We build medium-voltage load break switches for ring main units, each with three poles. Every pole needs a sealed vacuum interrupter bottle; the switch supplies the drive, contact spring, latch and outer insulation.

1. Volume is 30,000 bottles a year. This is a mid-priced product: cost matters, but not at the expense of a leak.
2. Ratings: 24 kV, 50 Hz, 630 A continuous and breaking. It must carry 20 kA for 4 s and close onto a 50 kA peak. It need not break fault current.
3. Open, it withstands 60 kV for one minute and a 125 kV impulse.
4. Heat loss is at most 16 W at 630 A.
5. Our drive gives a 12 ± 1 mm stroke, opening at 1.2 m/s and closing at 0.7 m/s. Our spring presses the contacts with up to 1,100 N. Our latch holds at most 200 N open. Released, the bottle closes itself with at least 40 N, also when worn.
6. Life is 10,000 operations and 20 years without service. Allow at least 2.5 mm of contact wear, readable from outside.
7. Fixed terminal: M10, at least 15 mm deep, bolted to a flat bar with an 11 mm hole.
8. Moving terminal: M10, at least 15 mm deep, for a push rod that clamps a flexible lead at 30 N m. The fitter counter-holds with an open-ended spanner while the contacts are open. If he forgets, the vacuum must survive.
9. Closed, it fits within 80 mm diameter and 175 mm length. Mass is at most 1.6 kg.
10. It works in our insulating gas, with at least 120 mm of insulating surface between its live ends.
11. Pulling the stem of a loose bottle by hand must do no harm. Bolted down by its fixed terminal, the bottle takes a 100 N sideways push near its free end.

# The design

The bottle has to do three things that pull against each other: carry 20 kA through solid copper, hold 125 kV across 12 mm, and stay leak-tight while one conductor moves 10,000 times. I start with the copper, because its diameter sets everything around it.

**Copper first**

Both terminals are M10, so each stem has a hole in its end. With 22 mm oxygen-free copper and two spanner flats 19 mm apart, about 280 mm² remains beside the thread. At 20 kA for 4 s that warms by (20,000/280)² × 2.3e-8 Ω m × 4 s / 3.45 MJ/m³K, about 140 K. An 18 mm stem keeps only 176 mm² even without flats and would rise about 350 K, too much for a thermoplastic guide. A 28 mm stem adds 236 mm² over some 136 mm of length, 0.29 kg, and takes the bottle to about 1.68 kg. So 22 mm it is.

The contacts only break load current, so plain butt discs do. Slotted contacts that drive the arc round would earn their cost only if the bottle had to break the fault. I choose copper with chromium, 34 mm across and 6 mm thick, with 2 mm radii at the arcing edge.

**Keeping metal vapour off the ceramic**

Each opening throws copper vapour outward. If it coats the insulator, the bottle is finished. A stainless shield, 57 mm across, surrounds the gap. Tied to one end, it would put the full voltage across its gap to the other. Left floating, it divides the voltage: 5.6 mm from the widest part that moves and 10.9 mm from the fixed contact, in series.

A floating shield must hang from the insulator. Two ceramic tubes with the shield's flange between them are easy to picture, but they need four gas-tight ceramic seals. One alumina tube with an internal ledge needs two, and the joint at the ledge need not be tight. The shield's 45° taper sits on the ledge. A U-section ring goes on from below, and the shield's neck is flared over it. The tube is 70 mm outside, 60 mm inside and 136 mm long.

Free shield rims are curled in by 240°, which hides their cut edges from the field. The flared edge of the main shield can't be curled; I estimate 18 kV/mm there at full impulse against 21 on the contact rims, still to be tested.

**The moving seal**

A 316L bellows lets the stem move without a sliding seal. It has 24 folds of 0.11 mm sheet, 38 mm outside and 29 inside, with air within. On its mean diameter of 33.5 mm the atmosphere pushes 881 mm² × 0.101 MPa = 89 N towards closed. I make the free length 67 mm and the closed length 69. At an expected 6.7 N/mm the bellows then takes 13 N off when closed, leaving 76 N. With 3 mm of wear 56 N remains. At a 13 mm gap the latch sees 89 + 11 × 6.7 = 163 N.

The stem needs guiding inside the bellows. A bush only as long as the part above the cap, 9.5 mm, with 0.15 mm of play would let the bellows shield swing about 1.1 mm and leave 4.5 mm to the main shield, where I want at least 5. I run the guide down inside the bellows instead, which makes its bore 67 mm long and the tilt about 0.13°. The end of this sleeve also meets the bellows shield's floor at 15 mm of travel, so a hand pulling a loose stem should not crush the bellows.

Torque is the harder problem. One newton metre puts 1,000/(2π × 14.5² × 0.11) = 7 MPa of shear into the bellows, so 30 N m would wreck it. Two keys in the guide run in keyways of the stem. The guide is pressed over a knurled steel ring brazed through the cap and snaps under its lip. It takes its angle from the stem while being pressed on, and the knurl then bites into its ribs without backlash. The guide is glass-filled flame-retardant nylon 46, moulded, with bore and keys then broached parallel. Flutes let the bellows breathe.

**Joining steel to alumina**

Stainless shrinks about 0.5 mm more than alumina across a 65 mm cap as the braze cools. A cap plugged closely into the bore would outgrow it by as much in the furnace, and the fired bore may stray by 1% anyway. I butt the cap's 1 mm skirt edge on the ground end face, where it can yield, and centre it in a fixture. The same thin sheet is weak where the bottle hangs on its fixed stem, so a 0.8 mm cone braces cap against stem. Its curled rim screens that end's seal; a separate end shield does so at the moving end.

At 30,000 a year, caps and shields are stamped from 304L, and the stems are cold headed and then turned. The contacts are pressed, sintered and turned. The alumina is isostatically pressed, fired, ground where it seals, and glazed. The key ring is turned from hollow bar, and the bellows is hydroformed from thin tube. Braze preforms and the zirconium getter strip are bought.

**Order of assembly**

The shield goes onto the ledge, then foil and holding ring from below, and the neck is flared. The moving end is stacked from contact to cap and brazed at 880 °C with a palladium alloy that stays solid to 824 °C. The getter strip is spot welded to the cone, and the fixed end is stacked with its filler. Everything then meets in one furnace run at 810 °C, where corrugated braze rings hold both seams open for pumping until they melt. A pump-out tube would add a joint and a pinch-off to every bottle. After electrical conditioning the terminals are silvered, and the guide, which would not survive the furnace, is pressed on last.

**Check against the brief**

1. Volume: the processes suit it. Cost: not costed.
2. 630 A continuous and breaking, 20 kA for 4 s and the 50 kA peak: to be tested. The guide surrounds part of the stem's narrow length, and copper already at 80 °C would reach the melting point of nylon 6, about 220 °C. Heat spreading into thicker copper should help, but I can't count on it, so the guide is of nylon 46, which melts at about 295 °C. That costs more, and its press and snap fits are still to be tried out.
3. 60 kV and 125 kV: to be tested, at the 11 mm gap.
4. Loss: to be tested. The copper gives at most 9 µΩ when cold (146 mm at 280 mm²); 16 W allows 40, so the contact faces decide.
5. Stroke: met, since the stop lies at 15 mm. Latch force: met by calculation, 163 N. Self-closing: met by calculation, 56 N when worn. Both rest on the bellows rate, to be measured, and on gas at one atmosphere; a higher filling pressure raises both forces. Above about 0.14 MPa absolute ((200 − 74) N / 881 mm²) the latch would be overloaded, so I still need the switch's filling pressure from you. The spring puts 1,100 N on the 221 mm² moving face, 5 MPa, which soft copper carries. The shocks of opening and closing are to be tested.
6. Wear: met, 3 mm, shown by a groove that sinks to the guide's face. 10,000 operations and 20 years: to be tested.
7. Fixed terminal: met, threaded to 18 mm, its face 1.1 mm proud of the cap.
8. Moving terminal depth: met, 18 mm. The flats stand clear when open. At 30 N m the clamp force is roughly 15 kN, or 68 MPa on furnace-soft copper, so the face will bed in. How much clamp force then remains, and whether the soft threads hold it, is to be worked out before release. A forgotten spanner: to be tested. I estimate 10 to 13 N m reaches the bellows, up to 90 MPa against a shear yield near 100. That margin is thin, so the twist that keys, guide and knurl allow at 30 N m must be calculated first, and the keys lengthened if it is too much.
9. Size and mass: met, 70 mm by 157.8 mm and 1.39 kg.
10. Insulating surface: met, 136 mm. That is too short for bare air at 125 kV, so the bottle depends on the switch's gas.
11. Hand pull: the stop at 15 mm keeps the bellows at 0.81 of its free length, but how hard a pull the guide's snaps and knurl withstand is to be tested. Sideways push: 13 MPa in the fixed stem (100 N × 132 mm / 1,001 mm³); the cap and its seam are to be tested.

design.py (build123d, millimetres) builds the pieces and their assembly, and ends with product, the parts list, where each made piece names the folder of its shop programs. Its other words: bodies: what moves as one, the first standing still; joins: how the copies of a body hold; joints: a tree, each at 0 in the pose drawn; holds_by: the pair that keeps a setting, or hand, or load; stops: copies that meet at the end of a range; springs: their two ends; order: each copy with the way it comes from, and how far; show: about six seconds of the product at work; stands: false if it is held, hung or bolted down; mounted: what a wall, door or bench holds; set: formed after fitting; part_of: the larger machine; carries: the load of its use; yearly: how many are made in a year; spec: the ratings, loads, sizes and flows of such a product; tools: tool points with their payload; fills: oil, gas, sand, potting or vacuum in a vessel, not drawn.

FILE: design.py
"""24 kV, 630 A vacuum interrupter for a load break switch: closed, moving end up."""
from math import cos, radians, tan

from build123d import *


# Envelope
ENVELOPE_D, ENVELOPE_L, ENVELOPE_CHAMFER = 70, 136, 1
ENVELOPE_BORE, BORE_CHAMFER = 60, 0.5
LEDGE_BORE, LEDGE_AT, LEDGE_LAND, LEDGE_ANGLE = 51, 34, 3, 45  # carries the main shield
LEDGE_ROOT_R, LEDGE_EDGE_R = 0.8, 0.5

# Caps
CAP_D, CAP_H, CAP_RIM = 65, 5, 5
CAP_T, CAP_SINK = 1, 4  # sheet, and depth of the floor under the rim

# Stems; both terminals are ISO 261 M10 x 1.5
STEM_D, STEM_PROUD, STEM_CHAMFER = 22, 5, 0.5
STEM_FLATS, FLATS_L, FLATS_R = 19, 9, 3  # a plain 19 spanner fits while the contacts are open
KEYWAY_W, KEYWAY_R = 4, 10  # a keyway runs on from each flat, as deep as the flat
THREAD_D, THREAD_PITCH, MOUTH_D = 10, 1.5, 12
THREAD_L, DRILL_L, DRILL_ANGLE = 18, 23, 140
DRILL_D = THREAD_D - THREAD_PITCH
WEAR, MARK_W, MARK_DEPTH = 3, 0.5, 0.15  # the mark reaches the guide when the contacts are worn out
COLLAR_D, COLLAR_H = 30, 5  # foot of the fixed stem, shoulder of the moving one
SOCKET_D, SOCKET_DEPTH, SOCKET_CHAMFER, BRAZE_PLAY = 12, 2, 0.3, 0.1
SPIGOT_D, SPIGOT_H, STEM_HOLE = SOCKET_D - BRAZE_PLAY, SOCKET_DEPTH, STEM_D + 2 * BRAZE_PLAY

# Contacts and travel
CONTACT_D, CONTACT_T, CONTACT_FACE_R, CONTACT_BACK_R = 34, 6, 2, 1
GAP, GAP_TOLERANCE, OVERSHOOT = 12, 1, 2  # the switch stops the stem at GAP
TRAVEL = GAP + GAP_TOLERANCE + OVERSHOOT

# Bellows: 6.7 N/mm. Closed it is stretched and takes 13 N off the atmosphere's 89 N; at GAP the two give 156 N.
BELLOWS_D, BELLOWS_BORE, BELLOWS_L, BELLOWS_FREE = 38, 29, 69, 67
BELLOWS_PLY, BELLOWS_FOLDS = 0.11, 24
CUFF_L, CUFF_BORE = 1, 36  # each end is a cuff at the full diameter with a turned-in lip
CUFF_SEAT = BELLOWS_D + BRAZE_PLAY

# Shields: every free rim is curled in, so that its cut edge lies out of the field
SHIELD_T, SHIELD_BEND, CURL_ANGLE = 0.6, 2.5, 240  # bends and curls are mid-sheet radii
MAIN_D, MAIN_L, MAIN_CURL, NECK_D, FLARE_ANGLE = 57, 72, 1.2, 48, 60
NECK_PLAY = 0.5  # the neck is so much smaller until the flaring mandrel widens it into the ring
RING_W, RING_H = 5, 6  # U-section of the holding ring
CUP_D, CUP_H, CUP_BEND, CUP_CURL = 44.5, 12, 1, 1  # bellows shield; its rim stays below the main shield's
CUP_BENDS = [CUP_BEND, CUP_BEND, SHIELD_BEND]
END_D, END_H, END_CURL = 55, 10, 1.5  # end shield

# Stiffener: a vented cone that braces the thin fixed cap against its stem; its rim is that end's shield
CONE_FOOT_D, CONE_H, CONE_T, CONE_ANGLE = 42, 14, 0.8, 45
CONE_BORE = STEM_D + BRAZE_PLAY
VENT_D, VENT_COUNT = 3, 2

# Getter
GETTER_L, GETTER_W, GETTER_T = 10, 4, 0.4

# Key ring: brazed through the moving cap; its flange seats the bellows and centres the end shield
KEY_RING_D, KEY_RING_BORE, KEY_RING_T, PILOT_D = 41, 28.7, 1.5, 33.2
LIP_BORE, LIP_T = 27.2, 0.9  # for the guide's barbs
KNURL_D, KNURL_L, KNURL_TOP = 32.6, 5.5, 7.5  # straight knurl DIN 82 RAA 0.8, 33 over its crests
CAP_HOLE, END_HOLE = PILOT_D + BRAZE_PLAY, KEY_RING_D + BRAZE_PLAY

# Guide: pressed on warm. Its keys line it up with the stem, then the knurl bites into its ribs, without backlash or twist
FLANGE_D, FLANGE_H, BOSS_D, BOSS_H, GUIDE_EDGE_R, GUIDE_CHAMFER = 46, 3, 37.5, 6.5, 1, 0.5
GUIDE_H = FLANGE_H + BOSS_H
GUIDE_WALL, GUIDE_ROOF, GUIDE_FILLET, DRAFT, SLEEVE_DRAFT = 2, 2.5, 0.5, 1, 0.6
HUB_D, SLEEVE_D, GUIDE_PLAY, BROACH_STOCK = 28.3, 27, 0.15, 0.1
KEY_L, KEY_PLAY, KEY_NOSE, NOSE_ANGLE = 22, 0.06, 3, 20
GUIDE_BORE, KEY_W, KEY_SPAN = STEM_D + GUIDE_PLAY, KEYWAY_W - KEY_PLAY, STEM_FLATS + 2 * GUIDE_PLAY
WAIST = GUIDE_H + STEM_PROUD - FLATS_L - KEY_L  # the keys' lower end, where the mould's two pins meet
RIB_W, RIB_COUNT, RIB_BORE = 2, 16, KNURL_D - 0.1
FLUTE_D, FLUTE_W = 23.8, 8  # two flutes vent the bellows and let the snap arms give
LEAD_D = 23.4  # two more flutes lead up to the keys
ARM_W, ARM_L, ARM_SLOT = 4.5, 13, 1.2
BARB, BARB_LAND, BARB_L, BARB_PLAY = 0.6, 0.5, 3, 0.15

# Braze preforms: alloy, form, outside, bore, thickness
FIRST_ALLOY, SEAL_ALLOY = "AgCu32Pd10", "AgCu28"  # solid to 824 C and to 780 C
BRAZE_T, WIRE_T, FLOOR_D = 0.1, 0.4, 49  # foil, square wire, and the flat of a cap that is brazed
WAVE_H = 0.5  # the braze rings' waves hold both seams open for pumping until they melt flat
BRAZE_D, BRAZE_BORE, WIRE_D = ENVELOPE_D - 2 * ENVELOPE_CHAMFER, ENVELOPE_BORE + 2 * BORE_CHAMFER, CUFF_BORE + 2 * WIRE_T
WIRE_SEAT = WIRE_D + BRAZE_PLAY
FILLERS = {
    "Braze ring": (SEAL_ALLOY, f"ring, corrugated {WAVE_H} high,", BRAZE_D, BRAZE_BORE, BRAZE_T),
    "Ledge foil": (SEAL_ALLOY, "foil", NECK_D + 2 * RING_W, NECK_D, BRAZE_T),
    "Foot foil": (SEAL_ALLOY, "foil", COLLAR_D, STEM_HOLE, BRAZE_T),
    "Cone foil": (SEAL_ALLOY, "foil", FLOOR_D, CONE_FOOT_D, BRAZE_T),
    "Cone filler": (SEAL_ALLOY, "ring", CONE_BORE + 2 * CONE_T, CONE_BORE, 2 * BRAZE_T),
    "Fixed foil": (SEAL_ALLOY, "foil", STEM_D, SOCKET_D, BRAZE_T),
    "Moving foil": (FIRST_ALLOY, "foil", COLLAR_D, SOCKET_D, BRAZE_T),
    "Shoulder foil": (FIRST_ALLOY, "foil", COLLAR_D, STEM_HOLE, BRAZE_T),
    "Cap foil": (FIRST_ALLOY, "foil", FLOOR_D, CAP_HOLE, BRAZE_T),
    "Cuff filler": (FIRST_ALLOY, "ring", WIRE_D, CUFF_BORE, WIRE_T),
}

# Heights above the fixed terminal's face
Z_FLOOR = COLLAR_H + BRAZE_T + CAP_T
Z_CONE = Z_FLOOR + BRAZE_T
Z_FIXED_CAP = Z_FLOOR - CAP_T - CAP_SINK + CAP_H
Z_ENVELOPE = Z_FIXED_CAP + BRAZE_T
Z_MOVING_CAP = Z_ENVELOPE + ENVELOPE_L + BRAZE_T
Z_LEDGE = Z_ENVELOPE + LEDGE_AT
Z_GUIDE = Z_MOVING_CAP + CAP_H - CAP_SINK
Z_ROOF = Z_GUIDE - CAP_T
Z_KEY_RING = Z_ROOF - BRAZE_T
Z_CUFF = Z_KEY_RING - KEY_RING_T - WIRE_T
Z_BELLOWS = Z_CUFF - BELLOWS_L
Z_WELL = Z_BELLOWS - WIRE_T
Z_SHOULDER = Z_WELL - SHIELD_T - BRAZE_T
Z_MOVING_STEM = Z_SHOULDER - COLLAR_H
Z_CONTACT = Z_MOVING_STEM - BRAZE_T - CONTACT_T
Z_TIP = Z_GUIDE + GUIDE_H + STEM_PROUD
FIXED_L, MOVING_L = Z_CONTACT - CONTACT_T - BRAZE_T, Z_TIP - Z_MOVING_STEM
KEYWAY_L = FLATS_L + KEY_L + KEY_NOSE + TRAVEL
SLEEVE_L = Z_GUIDE - Z_WELL - TRAVEL  # its end is the handling stop
CATCH = Z_KEY_RING - KEY_RING_T - BARB_PLAY - Z_GUIDE  # the barbs catch under the key ring

RADIAL, OVER = (Align.MIN, Align.CENTER), (180, 0, 0)
ABOVE, BELOW = [0, 0, 1], [0, 0, -1]


def corners(sketch, *points):
    """The sketch's vertices at these points."""
    return [sketch.vertices().sort_by_distance(p)[0] for p in points]


def make_envelope():
    outer, bore, ledge = ENVELOPE_D / 2, ENVELOPE_BORE / 2, LEDGE_BORE / 2
    bevel_top = LEDGE_AT + LEDGE_LAND + (bore - ledge) * tan(radians(LEDGE_ANGLE))
    roots = [(bore, bevel_top), (bore, LEDGE_AT)]
    nose = [(ledge, LEDGE_AT + LEDGE_LAND), (ledge, LEDGE_AT)]
    outside, inside = [(outer, 0), (outer, ENVELOPE_L)], [(bore, ENVELOPE_L), (bore, 0)]
    with BuildPart() as envelope:
        with BuildSketch(Plane.XZ) as wall:
            Polygon(*outside, inside[0], roots[0], *nose, roots[1], inside[1], align=None)
            chamfer(corners(wall, *outside), ENVELOPE_CHAMFER)
            chamfer(corners(wall, *inside), BORE_CHAMFER)
            fillet(corners(wall, *roots), LEDGE_ROOT_R)
            fillet(corners(wall, *nose), LEDGE_EDGE_R)
        revolve()
    return envelope.part


def make_filler(name):
    outside, bore, thickness = FILLERS[name][2:]
    with BuildPart() as ring:
        with BuildSketch():
            Circle(outside / 2)
            Circle(bore / 2, mode=Mode.SUBTRACT)
        extrude(amount=thickness)
    return ring.part


def drawn(line, thickness):
    """A round sheet-metal shell about its mid-sheet line (radius, height)."""
    with BuildPart() as shell:
        with BuildSketch(Plane.XZ):
            trace(line, thickness)
        revolve()
    return shell.part


def cap_shell():
    """Both caps before piercing: sealing edge on z = 0, round rim, sunken floor."""
    skirt, bend = (CAP_D - CAP_T) / 2, (CAP_RIM - CAP_T) / 2
    shoulder, floor = CAP_H - CAP_RIM / 2, CAP_H - CAP_SINK - CAP_T / 2
    with BuildLine() as middle:
        wall = Line((skirt, 0), (skirt, shoulder))
        rim = JernArc(wall @ 1, wall % 1, bend, 180)
        dish = JernArc(rim @ 1, rim % 1, shoulder - floor, -90)
        Line(dish @ 1, (0, floor))
    return drawn(middle.line, CAP_T)


def make_fixed_cap():
    with BuildPart() as cap:
        add(cap_shell())
        Hole(STEM_HOLE / 2)
    return cap.part


def make_moving_cap():
    with BuildPart() as cap:
        add(cap_shell())
        Hole(CAP_HOLE / 2)
    return cap.part


def shield_line(points, bend, curl=0):
    """A shield's mid-sheet line; the last point is on its upright wall, where the curl starts."""
    with BuildLine() as middle:
        FilletPolyline(*points, radius=bend)
        if curl:
            JernArc(points[-1], (0, 1), curl, CURL_ANGLE)
    return middle.line


def cup_points():
    """The bellows shield: floor, well for the bellows' cuff, 45 degree step and wall."""
    floor, well, wall = SHIELD_T / 2, (CUFF_SEAT + SHIELD_T) / 2, (CUP_D - SHIELD_T) / 2
    step = SHIELD_T + WIRE_T + CUFF_L + CUP_BEND / 2
    return (0, floor), (well, floor), (well, step), (wall, step + wall - well), (wall, CUP_H - CUP_CURL - floor)


def make_bellows_shield():
    with BuildPart() as shield:
        add(drawn(shield_line(cup_points(), CUP_BENDS, CUP_CURL), SHIELD_T))
        Hole(STEM_HOLE / 2)
    return shield.part


def end_points(thickness=SHIELD_T):
    """An end shield: floor and wall."""
    floor, wall = thickness / 2, (END_D - thickness) / 2
    return (0, floor), (wall, floor), (wall, END_H - END_CURL - floor)


def make_end_shield():
    with BuildPart() as shield:
        add(drawn(shield_line(end_points(), SHIELD_BEND, END_CURL), SHIELD_T))
        Hole(END_HOLE / 2)
    return shield.part


def cone_points():
    """The stiffener: collar, slope, and on as an end shield."""
    foot, collar, floor = CONE_FOOT_D / 2, (CONE_BORE + CONE_T) / 2, CONE_T / 2
    top = floor + (foot - collar) * tan(radians(CONE_ANGLE))
    return (collar, CONE_H), (collar, top), (foot, floor), *end_points(CONE_T)[1:]


def on_cone(angle):
    """Half way up the outside of the stiffener's slope, square to it."""
    top, foot = cone_points()[1:3]
    middle = (Vector(top) + Vector(foot)) / 2
    return Rot(Z=angle) * Pos(middle.X, 0, middle.Y) * Rot(Y=CONE_ANGLE) * Pos(Z=CONE_T / 2)


def make_stiffener():
    with BuildPart() as cone:
        add(drawn(shield_line(cone_points(), SHIELD_BEND, END_CURL), CONE_T))
        with Locations([on_cone(360 * k / VENT_COUNT) for k in range(VENT_COUNT)]):
            Cylinder(VENT_D / 2, 4 * CONE_T, mode=Mode.SUBTRACT)
    return cone.part


def shield_points():
    """Mid-sheet ends of the main shield's neck, taper and wall; z = 0 is the underside of the ledge."""
    neck, wall, slope = (NECK_D - SHIELD_T) / 2, (MAIN_D - SHIELD_T) / 2, radians(LEDGE_ANGLE)
    seat = LEDGE_LAND + SHIELD_T / 2 / cos(slope)
    low, high = [(r, seat + (r - LEDGE_BORE / 2) * tan(slope)) for r in (neck, wall)]
    return (neck, RING_W / 2 - RING_H - BRAZE_T), low, high, (wall, MAIN_L - RING_H - MAIN_CURL - SHIELD_T / 2)


def make_main_shield():
    neck_end, low, high, wall_end = shield_points()
    with BuildLine() as middle:
        FilletPolyline(neck_end, low, high, wall_end, radius=SHIELD_BEND)
        JernArc(neck_end, (0, -1), (RING_W + SHIELD_T) / 2, FLARE_ANGLE)  # flared over the holding ring
        JernArc(wall_end, (0, 1), MAIN_CURL, CURL_ANGLE)
    return drawn(middle.line, SHIELD_T)


def make_holding_ring():
    inner, bend = (NECK_D + SHIELD_T) / 2, (RING_W - SHIELD_T) / 2
    with BuildLine() as middle:
        collar = Line((inner, RING_H), (inner, RING_W / 2))
        trough = JernArc(collar @ 1, collar % 1, bend, 180)
        Line(trough @ 1, (inner + 2 * bend, RING_H))
    return drawn(middle.line, SHIELD_T)


def terminal_hole():
    """The tapped M10 hole of a terminal, from z = 0 downward."""
    mouth, thread, drill = MOUTH_D / 2, THREAD_D / 2, DRILL_D / 2
    point = DRILL_L + drill / tan(radians(DRILL_ANGLE / 2))
    with BuildPart() as hole:
        with BuildSketch(Plane.XZ):
            Polygon((0, 0), (0, -point), (drill, -DRILL_L), (drill, -THREAD_L), (thread, -THREAD_L),
                    (thread, thread - mouth), (mouth, 0), align=None)
        revolve()
    return hole.part


def turned(steps, broken):
    """A round piece from (diameter, from, to) steps, chamfered at the (diameter, height) edges."""
    with BuildPart() as stem:
        with BuildSketch(Plane.XZ) as half:
            for diameter, start, end in steps:
                with Locations((0, start)):
                    Rectangle(diameter / 2, end - start, align=Align.MIN)
            chamfer(corners(half, *[(d / 2, z) for d, z in broken]), STEM_CHAMFER)
        revolve()
    return stem.part


def make_fixed_stem():
    top = FIXED_L + SPIGOT_H
    with BuildPart() as stem:
        add(turned([(COLLAR_D, 0, COLLAR_H), (STEM_D, COLLAR_H, FIXED_L), (SPIGOT_D, FIXED_L, top)],
                   [(COLLAR_D, 0), (SPIGOT_D, top)]))
        add(terminal_hole(), rotation=OVER, mode=Mode.SUBTRACT)
    return stem.part


def make_moving_stem():
    with BuildPart() as stem:
        add(turned([(SPIGOT_D, -SPIGOT_H, 0), (COLLAR_D, 0, COLLAR_H), (STEM_D, COLLAR_H, MOVING_L)],
                   [(SPIGOT_D, -SPIGOT_H), (STEM_D, MOVING_L)]))
        with Locations((0, 0, MOVING_L)):
            add(terminal_hole(), mode=Mode.SUBTRACT)
        with BuildSketch(Plane.XY.offset(MOVING_L - STEM_PROUD + WEAR)):  # wear mark
            Circle(STEM_D)
            Circle(STEM_D / 2 - MARK_DEPTH, mode=Mode.SUBTRACT)
        extrude(amount=-MARK_W, mode=Mode.SUBTRACT)
        for length, run_out, width in (FLATS_L, FLATS_R, STEM_D), (KEYWAY_L, KEYWAY_R, KEYWAY_W):
            side = STEM_FLATS / 2 + run_out
            with BuildSketch(Plane.YZ), Locations((side, MOVING_L), (-side, MOVING_L)):
                SlotCenterToCenter(2 * length, 2 * run_out, rotation=90)
            extrude(amount=width / 2, both=True, mode=Mode.SUBTRACT)
    return stem.part


def make_key_ring():
    """The flange's braze face on z = 0."""
    bottom = -KEY_RING_T - WIRE_T - CUFF_L
    with BuildPart() as ring:
        add(turned([(KEY_RING_D, bottom, 0), (PILOT_D, 0, CAP_T), (KNURL_D, CAP_T, KNURL_TOP)],
                   [(KEY_RING_D, bottom), (KNURL_D, KNURL_TOP)]))
        with Locations(Location((0, 0, bottom), OVER)):
            CounterBoreHole(WIRE_SEAT / 2, CUFF_SEAT / 2, CUFF_L, CUFF_L + WIRE_T)
        with Locations((0, 0, KNURL_TOP)):
            CounterBoreHole(LIP_BORE / 2, KEY_RING_BORE / 2, KNURL_TOP + KEY_RING_T - LIP_T)
    return ring.part


def make_contact():
    """Arcing face on z = 0, socket in the back."""
    with BuildPart() as contact:
        with BuildSketch():
            Circle(CONTACT_D / 2)
        extrude(amount=CONTACT_T)
        fillet(contact.edges().sort_by(Axis.Z)[0], CONTACT_FACE_R)
        fillet(contact.edges().sort_by(Axis.Z)[-1], CONTACT_BACK_R)
        with Locations((0, 0, CONTACT_T)):
            Hole(SOCKET_D / 2, SOCKET_DEPTH)
        chamfer(contact.faces().sort_by(Axis.Z)[-1].inner_wires()[0].edges(), SOCKET_CHAMFER)
    return contact.part


def make_bellows():
    """The room that folds and cuffs take, contacts closed; air inside, vacuum around."""
    with BuildPart() as bellows:
        for bore, end in (CUFF_BORE, 0), (BELLOWS_BORE, CUFF_L):
            with BuildSketch(Plane.XY.offset(end)):
                Circle(BELLOWS_D / 2)
                Circle(bore / 2, mode=Mode.SUBTRACT)
            extrude(amount=BELLOWS_L - 2 * end)
    return bellows.part


def make_getter():
    with BuildPart() as getter:
        Box(GETTER_L, GETTER_W, GETTER_T, align=(Align.CENTER, Align.CENTER, Align.MIN))
    return getter.part


def flutes(diameter, length):
    """The room of two opposite flutes, from their mouth on z = 0."""
    with BuildPart() as room:
        with BuildSketch():
            Circle(diameter / 2)
            Rectangle(FLANGE_D, FLUTE_W, mode=Mode.INTERSECT)
        extrude(amount=length, taper=SLEEVE_DRAFT)
    return room.part


def guide_vents():
    return Location((0, 0, GUIDE_H), OVER) * flutes(FLUTE_D, GUIDE_H - WAIST)


def guide_key():
    """One key as moulded, with its pointed nose, on +x."""
    stock = BROACH_STOCK + KEY_L * tan(radians(SLEEVE_DRAFT))
    tip, back = KEY_SPAN / 2 - stock, (SLEEVE_D - GUIDE_WALL) / 2
    with BuildPart() as key:
        with BuildSketch(Plane.XY.offset(WAIST)) as section, Locations((tip, 0)):
            Rectangle(back - tip, KEY_W + 2 * stock, align=RADIAL)
        extrude(amount=KEY_L, taper=SLEEVE_DRAFT)
        extrude(section.sketch, amount=-KEY_NOSE, taper=NOSE_ANGLE)
    return key.part


def barb():
    """The barb of one snap arm, on +x."""
    root, crest, foot = SLEEVE_D / 2 - GUIDE_PLAY, SLEEVE_D / 2 + BARB, CATCH - BARB_L
    with BuildPart() as hook:
        with BuildSketch(Plane.XZ):
            Polygon((root, foot), (crest, CATCH - BARB_LAND), (crest, CATCH), (root, CATCH), align=None)
        revolve()
        Box(SLEEVE_D, ARM_W, SLEEVE_L, align=(*RADIAL, Align.CENTER), mode=Mode.INTERSECT)
    return hook.part


def moulded_guide():
    """Flange seat on z = 0; bore and keys still have stock and draft."""
    lean, slim, roof = tan(radians(DRAFT)), tan(radians(SLEEVE_DRAFT)), GUIDE_H - GUIDE_ROOF
    flange, boss, sleeve, bore = FLANGE_D / 2, BOSS_D / 2, SLEEVE_D / 2, GUIDE_BORE / 2 - BROACH_STOCK
    flange_edge, boss_edge = (flange - FLANGE_H * lean, FLANGE_H), (boss - BOSS_H * lean, GUIDE_H)
    top, waist, bottom = (bore, GUIDE_H), (bore - (SLEEVE_L + WAIST) * slim, WAIST), (bore, -SLEEVE_L)
    end, neck = [(sleeve + z * slim, z) for z in (-SLEEVE_L, CATCH + ARM_SLOT)]
    step, root = [(HUB_D / 2 + z * slim, z) for z in (CATCH + ARM_SLOT, roof)]
    eave = (boss - GUIDE_WALL - roof * lean, roof)
    vents, leads, key, hook = guide_vents(), flutes(LEAD_D, SLEEVE_L + WAIST), guide_key(), barb()
    with BuildPart() as guide:
        with BuildSketch(Plane.XZ) as half:
            Polygon(top, waist, bottom, end, neck, step, root, eave, (boss - GUIDE_WALL, 0), (flange, 0), flange_edge,
                    (boss, FLANGE_H), boss_edge, align=None)
            fillet(corners(half, flange_edge, boss_edge), GUIDE_EDGE_R)
            fillet(corners(half, end, root, eave), GUIDE_FILLET)
            chamfer(corners(half, top, bottom), GUIDE_CHAMFER + BROACH_STOCK)
        revolve()
        with BuildSketch(), PolarLocations(RIB_BORE / 2, RIB_COUNT):
            Rectangle(GUIDE_WALL / 2, RIB_W, align=RADIAL)
        extrude(amount=roof)
        add([vents, Location((0, 0, -SLEEVE_L), 90) * leads], mode=Mode.SUBTRACT)
        with PolarLocations(0, 2, 90):
            add(key)
        with BuildSketch(Plane.YZ), Locations((0, CATCH - ARM_L)):  # slots that free the snap arms
            Rectangle(ARM_W + 2 * ARM_SLOT, ARM_L + ARM_SLOT, align=(Align.CENTER, Align.MIN))
            Rectangle(ARM_W, ARM_L, align=(Align.CENTER, Align.MIN), mode=Mode.SUBTRACT)
        extrude(amount=boss, both=True, mode=Mode.SUBTRACT)
        with PolarLocations(0, 2):
            add(hook)
    return guide.part


def make_guide():
    """Bore and keys are broached parallel."""
    with BuildPart() as guide:
        add(moulded_guide())
        with BuildSketch():
            Circle(GUIDE_BORE / 2)
            with PolarLocations(KEY_SPAN / 2, 2, 90):
                Rectangle(GUIDE_WALL, KEY_W, align=RADIAL, mode=Mode.SUBTRACT)
        extrude(amount=SLEEVE_L, both=True, mode=Mode.SUBTRACT)
    return guide.part


if __name__ == "__main__":
    braze_ring, cuff_filler, contact = make_filler("Braze ring"), make_filler("Cuff filler"), make_contact()
    assembly = Compound(children=[
        Location((0, 0, 0)) * make_fixed_stem(),  # Fixed stem-1
        Location((0, 0, COLLAR_H)) * make_filler("Foot foil"),  # Foot foil-1
        Location((0, 0, Z_FIXED_CAP), OVER) * make_fixed_cap(),  # Fixed cap-1
        Location((0, 0, Z_FLOOR)) * make_filler("Cone foil"),  # Cone foil-1
        Location((0, 0, Z_CONE)) * make_stiffener(),  # Stiffener-1
        Location((0, 0, Z_CONE)) * on_cone(180 / VENT_COUNT) * make_getter(),  # Getter-1
        Location((0, 0, Z_CONE + CONE_H)) * make_filler("Cone filler"),  # Cone filler-1
        Location((0, 0, FIXED_L)) * make_filler("Fixed foil"),  # Fixed foil-1
        Location((0, 0, Z_CONTACT), OVER) * contact,  # Contact-1
        Location((0, 0, Z_FIXED_CAP)) * braze_ring,  # Braze ring-1
        Location((0, 0, Z_ENVELOPE)) * make_envelope(),  # Envelope-1
        Location((0, 0, Z_LEDGE)) * make_main_shield(),  # Main shield-1
        Location((0, 0, Z_LEDGE - BRAZE_T)) * make_filler("Ledge foil"),  # Ledge foil-1
        Location((0, 0, Z_LEDGE - BRAZE_T - RING_H)) * make_holding_ring(),  # Holding ring-1
        Location((0, 0, Z_MOVING_CAP - BRAZE_T)) * braze_ring,  # Braze ring-2
        Location((0, 0, Z_CONTACT)) * contact,  # Contact-2
        Location((0, 0, Z_MOVING_STEM - BRAZE_T)) * make_filler("Moving foil"),  # Moving foil-1
        Location((0, 0, Z_MOVING_STEM)) * make_moving_stem(),  # Moving stem-1
        Location((0, 0, Z_SHOULDER)) * make_filler("Shoulder foil"),  # Shoulder foil-1
        Location((0, 0, Z_WELL - SHIELD_T)) * make_bellows_shield(),  # Bellows shield-1
        Location((0, 0, Z_WELL)) * cuff_filler,  # Cuff filler-1
        Location((0, 0, Z_BELLOWS)) * make_bellows(),  # Bellows-1
        Location((0, 0, Z_CUFF)) * cuff_filler,  # Cuff filler-2
        Location((0, 0, Z_KEY_RING)) * make_key_ring(),  # Key ring-1
        Location((0, 0, Z_KEY_RING), OVER) * make_end_shield(),  # End shield-1
        Location((0, 0, Z_KEY_RING)) * make_filler("Cap foil"),  # Cap foil-1
        Location((0, 0, Z_MOVING_CAP)) * make_moving_cap(),  # Moving cap-1
        Location((0, 0, Z_GUIDE)) * make_guide(),  # Guide-1
    ])


def brazed(filler, *copies):
    return [[filler, copy, "braze"] for copy in copies]


def stacked(travel, *copies):
    return [{"put": [copy], "from": ABOVE, "travel": travel} for copy in copies]


STAINLESS = "stainless steel 304L"
product = {
    "name": "24 kV 630 A vacuum interrupter",
    "yearly": 30000,
    "part_of": "load break switch",
    "stands": False,
    "mounted": ["Fixed stem-1"],  # bolted to the switch's conductor plate
    "pieces": {
        "Envelope": {"folder": "envelope", "material": "ceramic Al2O3", "finish": "#eeeae6 glazed ceramic"},
        "Moving cap": {"folder": "moving_cap", "material": STAINLESS, "finish": "nickel"},
        "Fixed cap": {"folder": "fixed_cap", "material": STAINLESS, "finish": "nickel"},
        # Only the terminals are silvered; within the bottle the stems are bare
        "Moving stem": {"folder": "moving_stem", "material": "copper OFHC", "finish": "silver", "inside": "copper"},
        "Fixed stem": {"folder": "fixed_stem", "material": "copper OFHC", "finish": "silver", "inside": "copper"},
        "Contact": {"folder": "contact", "material": "copper-chromium contact", "finish": "copper"},
        "Bellows": {"folder": "bellows", "material": "stainless steel 316L", "finish": "stainless steel"},
        "Bellows shield": {"folder": "bellows_shield", "material": STAINLESS, "finish": "stainless steel"},
        "Main shield": {"folder": "main_shield", "material": STAINLESS, "finish": "stainless steel", "set": True},
        "Holding ring": {"folder": "holding_ring", "material": STAINLESS, "finish": "stainless steel"},
        "End shield": {"folder": "end_shield", "material": STAINLESS, "finish": "stainless steel"},
        "Stiffener": {"folder": "stiffener", "material": STAINLESS, "finish": "stainless steel"},
        "Key ring": {"folder": "key_ring", "material": STAINLESS, "finish": "stainless steel"},
        "Guide": {"folder": "guide", "material": "PA46-GF30 V0", "finish": "white plastic"},
        # Zirconium alloy powder on a steel carrier
        "Getter": {"bought": "zirconium getter strip 10 x 4 x 0.4", "material": STAINLESS, "finish": "grey steel", "grams": 0.15},
        **{name: {"bought": f"{alloy} braze {form} {outside:g} x {bore:g} x {thickness:g}",
                  "material": f"silver-copper {alloy}", "finish": "#ecd3c0 metal"}
           for name, (alloy, form, outside, bore, thickness) in FILLERS.items()},
    },
    "bodies": {"bottle": ["Envelope-1"],
               "stem": ["Moving stem-1", "Contact-2", "Bellows shield-1", "Moving foil-1", "Shoulder foil-1", "Cuff filler-1"]},
    "joins": [
        ["Getter-1", "Stiffener-1", "weld"],  # spot welds
        # The first vacuum heat, 880 C, joins the moving end, its fixture turned cap down; stainless is nickelled where it is brazed
        *brazed("Moving foil-1", "Contact-2", "Moving stem-1"),
        *brazed("Shoulder foil-1", "Bellows shield-1", "Moving stem-1"),
        *brazed("Cuff filler-1", "Bellows shield-1"),  # it seals the bellows' moving cuff into the well
        *brazed("Cuff filler-2", "Key ring-1"), ["Bellows-1", "Key ring-1", "braze"],
        *brazed("Cap foil-1", "Moving cap-1", "Key ring-1", "End shield-1"),
        # The neck is flared over the ring, which keeps both on the ledge until they are brazed
        ["Main shield-1", "Holding ring-1", "stake"], ["Main shield-1", "Envelope-1", "stake"],
        # The second heat, 810 C, joins the rest, activates the getter and seals the evacuated bottle;
        # a graphite fixture centres both caps and their rings on the envelope
        *brazed("Foot foil-1", "Fixed cap-1", "Fixed stem-1"),
        *brazed("Cone foil-1", "Stiffener-1", "Fixed cap-1"),
        *brazed("Cone filler-1", "Stiffener-1"), ["Stiffener-1", "Fixed stem-1", "braze"],
        *brazed("Fixed foil-1", "Contact-1", "Fixed stem-1"),
        *brazed("Ledge foil-1", "Envelope-1", "Holding ring-1", "Main shield-1"),
        *brazed("Braze ring-1", "Fixed cap-1", "Envelope-1"),
        *brazed("Braze ring-2", "Moving cap-1", "Envelope-1"),
        ["Guide-1", "Key ring-1", "press"], ["Guide-1", "Key ring-1", "snap"],
    ],
    "joints": [{"name": "stroke", "type": "slide", "on": "bottle", "moves": "stem", "at": [0, 0, Z_GUIDE], "axis": ABOVE,
                "range": [0, TRAVEL],  # on new contacts; worn ones close up to WEAR lower
                "holds_by": "load"}],  # the atmosphere shuts it; the switch's drive and latch open and hold it
    "stops": [{"joint": "stroke", "at": 0, "between": ["Contact-2", "Contact-1"]},
              {"joint": "stroke", "at": TRAVEL, "between": ["Bellows shield-1", "Guide-1"]}],  # guards the bellows in handling only
    # The bellows is a seal, brazed at both ends: it pulls when closed and pushes when open
    "springs": [{"copy": "Bellows-1", "from": ["bottle", [0, 0, Z_CUFF]], "to": ["stem", [0, 0, Z_BELLOWS]]}],
    "fills": [{"in": "Envelope-1", "of": "vacuum", "litres": 0.27}],
    "carries": [{"on": ["Moving stem-1"], "newtons": 1200}],  # the switch's spring at its strongest, and the atmosphere
    "order": [
        {"group": "insulator", "steps": [
            {"put": ["Envelope-1"]},
            *stacked(115, "Main shield-1"),
            {"put": ["Ledge foil-1"], "from": BELOW, "travel": 40},
            {"put": ["Holding ring-1"], "from": BELOW, "travel": 40}]},
        {"group": "cone", "steps": [{"put": ["Stiffener-1"]}, *stacked(15, "Getter-1")]},
        {"group": "fixed end", "steps": [
            {"put": ["Fixed stem-1"]},
            *stacked(65, "Foot foil-1", "Fixed cap-1", "Cone foil-1", "@cone", "Cone filler-1", "Fixed foil-1", "Contact-1")]},
        {"group": "moving end", "steps": [
            {"put": ["Contact-2"]},
            *stacked(95, "Moving foil-1", "Moving stem-1", "Shoulder foil-1", "Bellows shield-1", "Cuff filler-1", "Bellows-1",
                     "Cuff filler-2", "Key ring-1", "End shield-1", "Cap foil-1", "Moving cap-1")]},
        {"put": ["@fixed end"]},
        *stacked(95, "Braze ring-1", "@insulator", "Braze ring-2", "@moving end", "Guide-1"),
    ],
    "show": [{"move": {"stroke": GAP}, "seconds": 1.5}, {"move": {"stroke": 0}, "seconds": 1.5},
             {"move": {"stroke": GAP}, "seconds": 1}, {"move": {"stroke": 0}, "seconds": 2}],
    "spec": {"volts": 24000, "amps": 630, "hz": 50, "ka": 20, "bil_kv": 125, "watts_lost": 14,
             "size": [ENVELOPE_D, ENVELOPE_D, Z_TIP], "grams": 1390,
             "loads": [{"on": "Envelope-1", "newtons": 100, "way": [1, 0, 0], "at": [-ENVELOPE_D / 2, 0, Z_ROOF - CAP_H]}],  # a fitter's hand
             "mates": [["Moving stem-1", "M10"], ["Fixed stem-1", "M10"]],
             "swap": {"pull": ABOVE, "grip": "Envelope-1", "release": "terminal bolts", "live": False, "tools": True}},
}
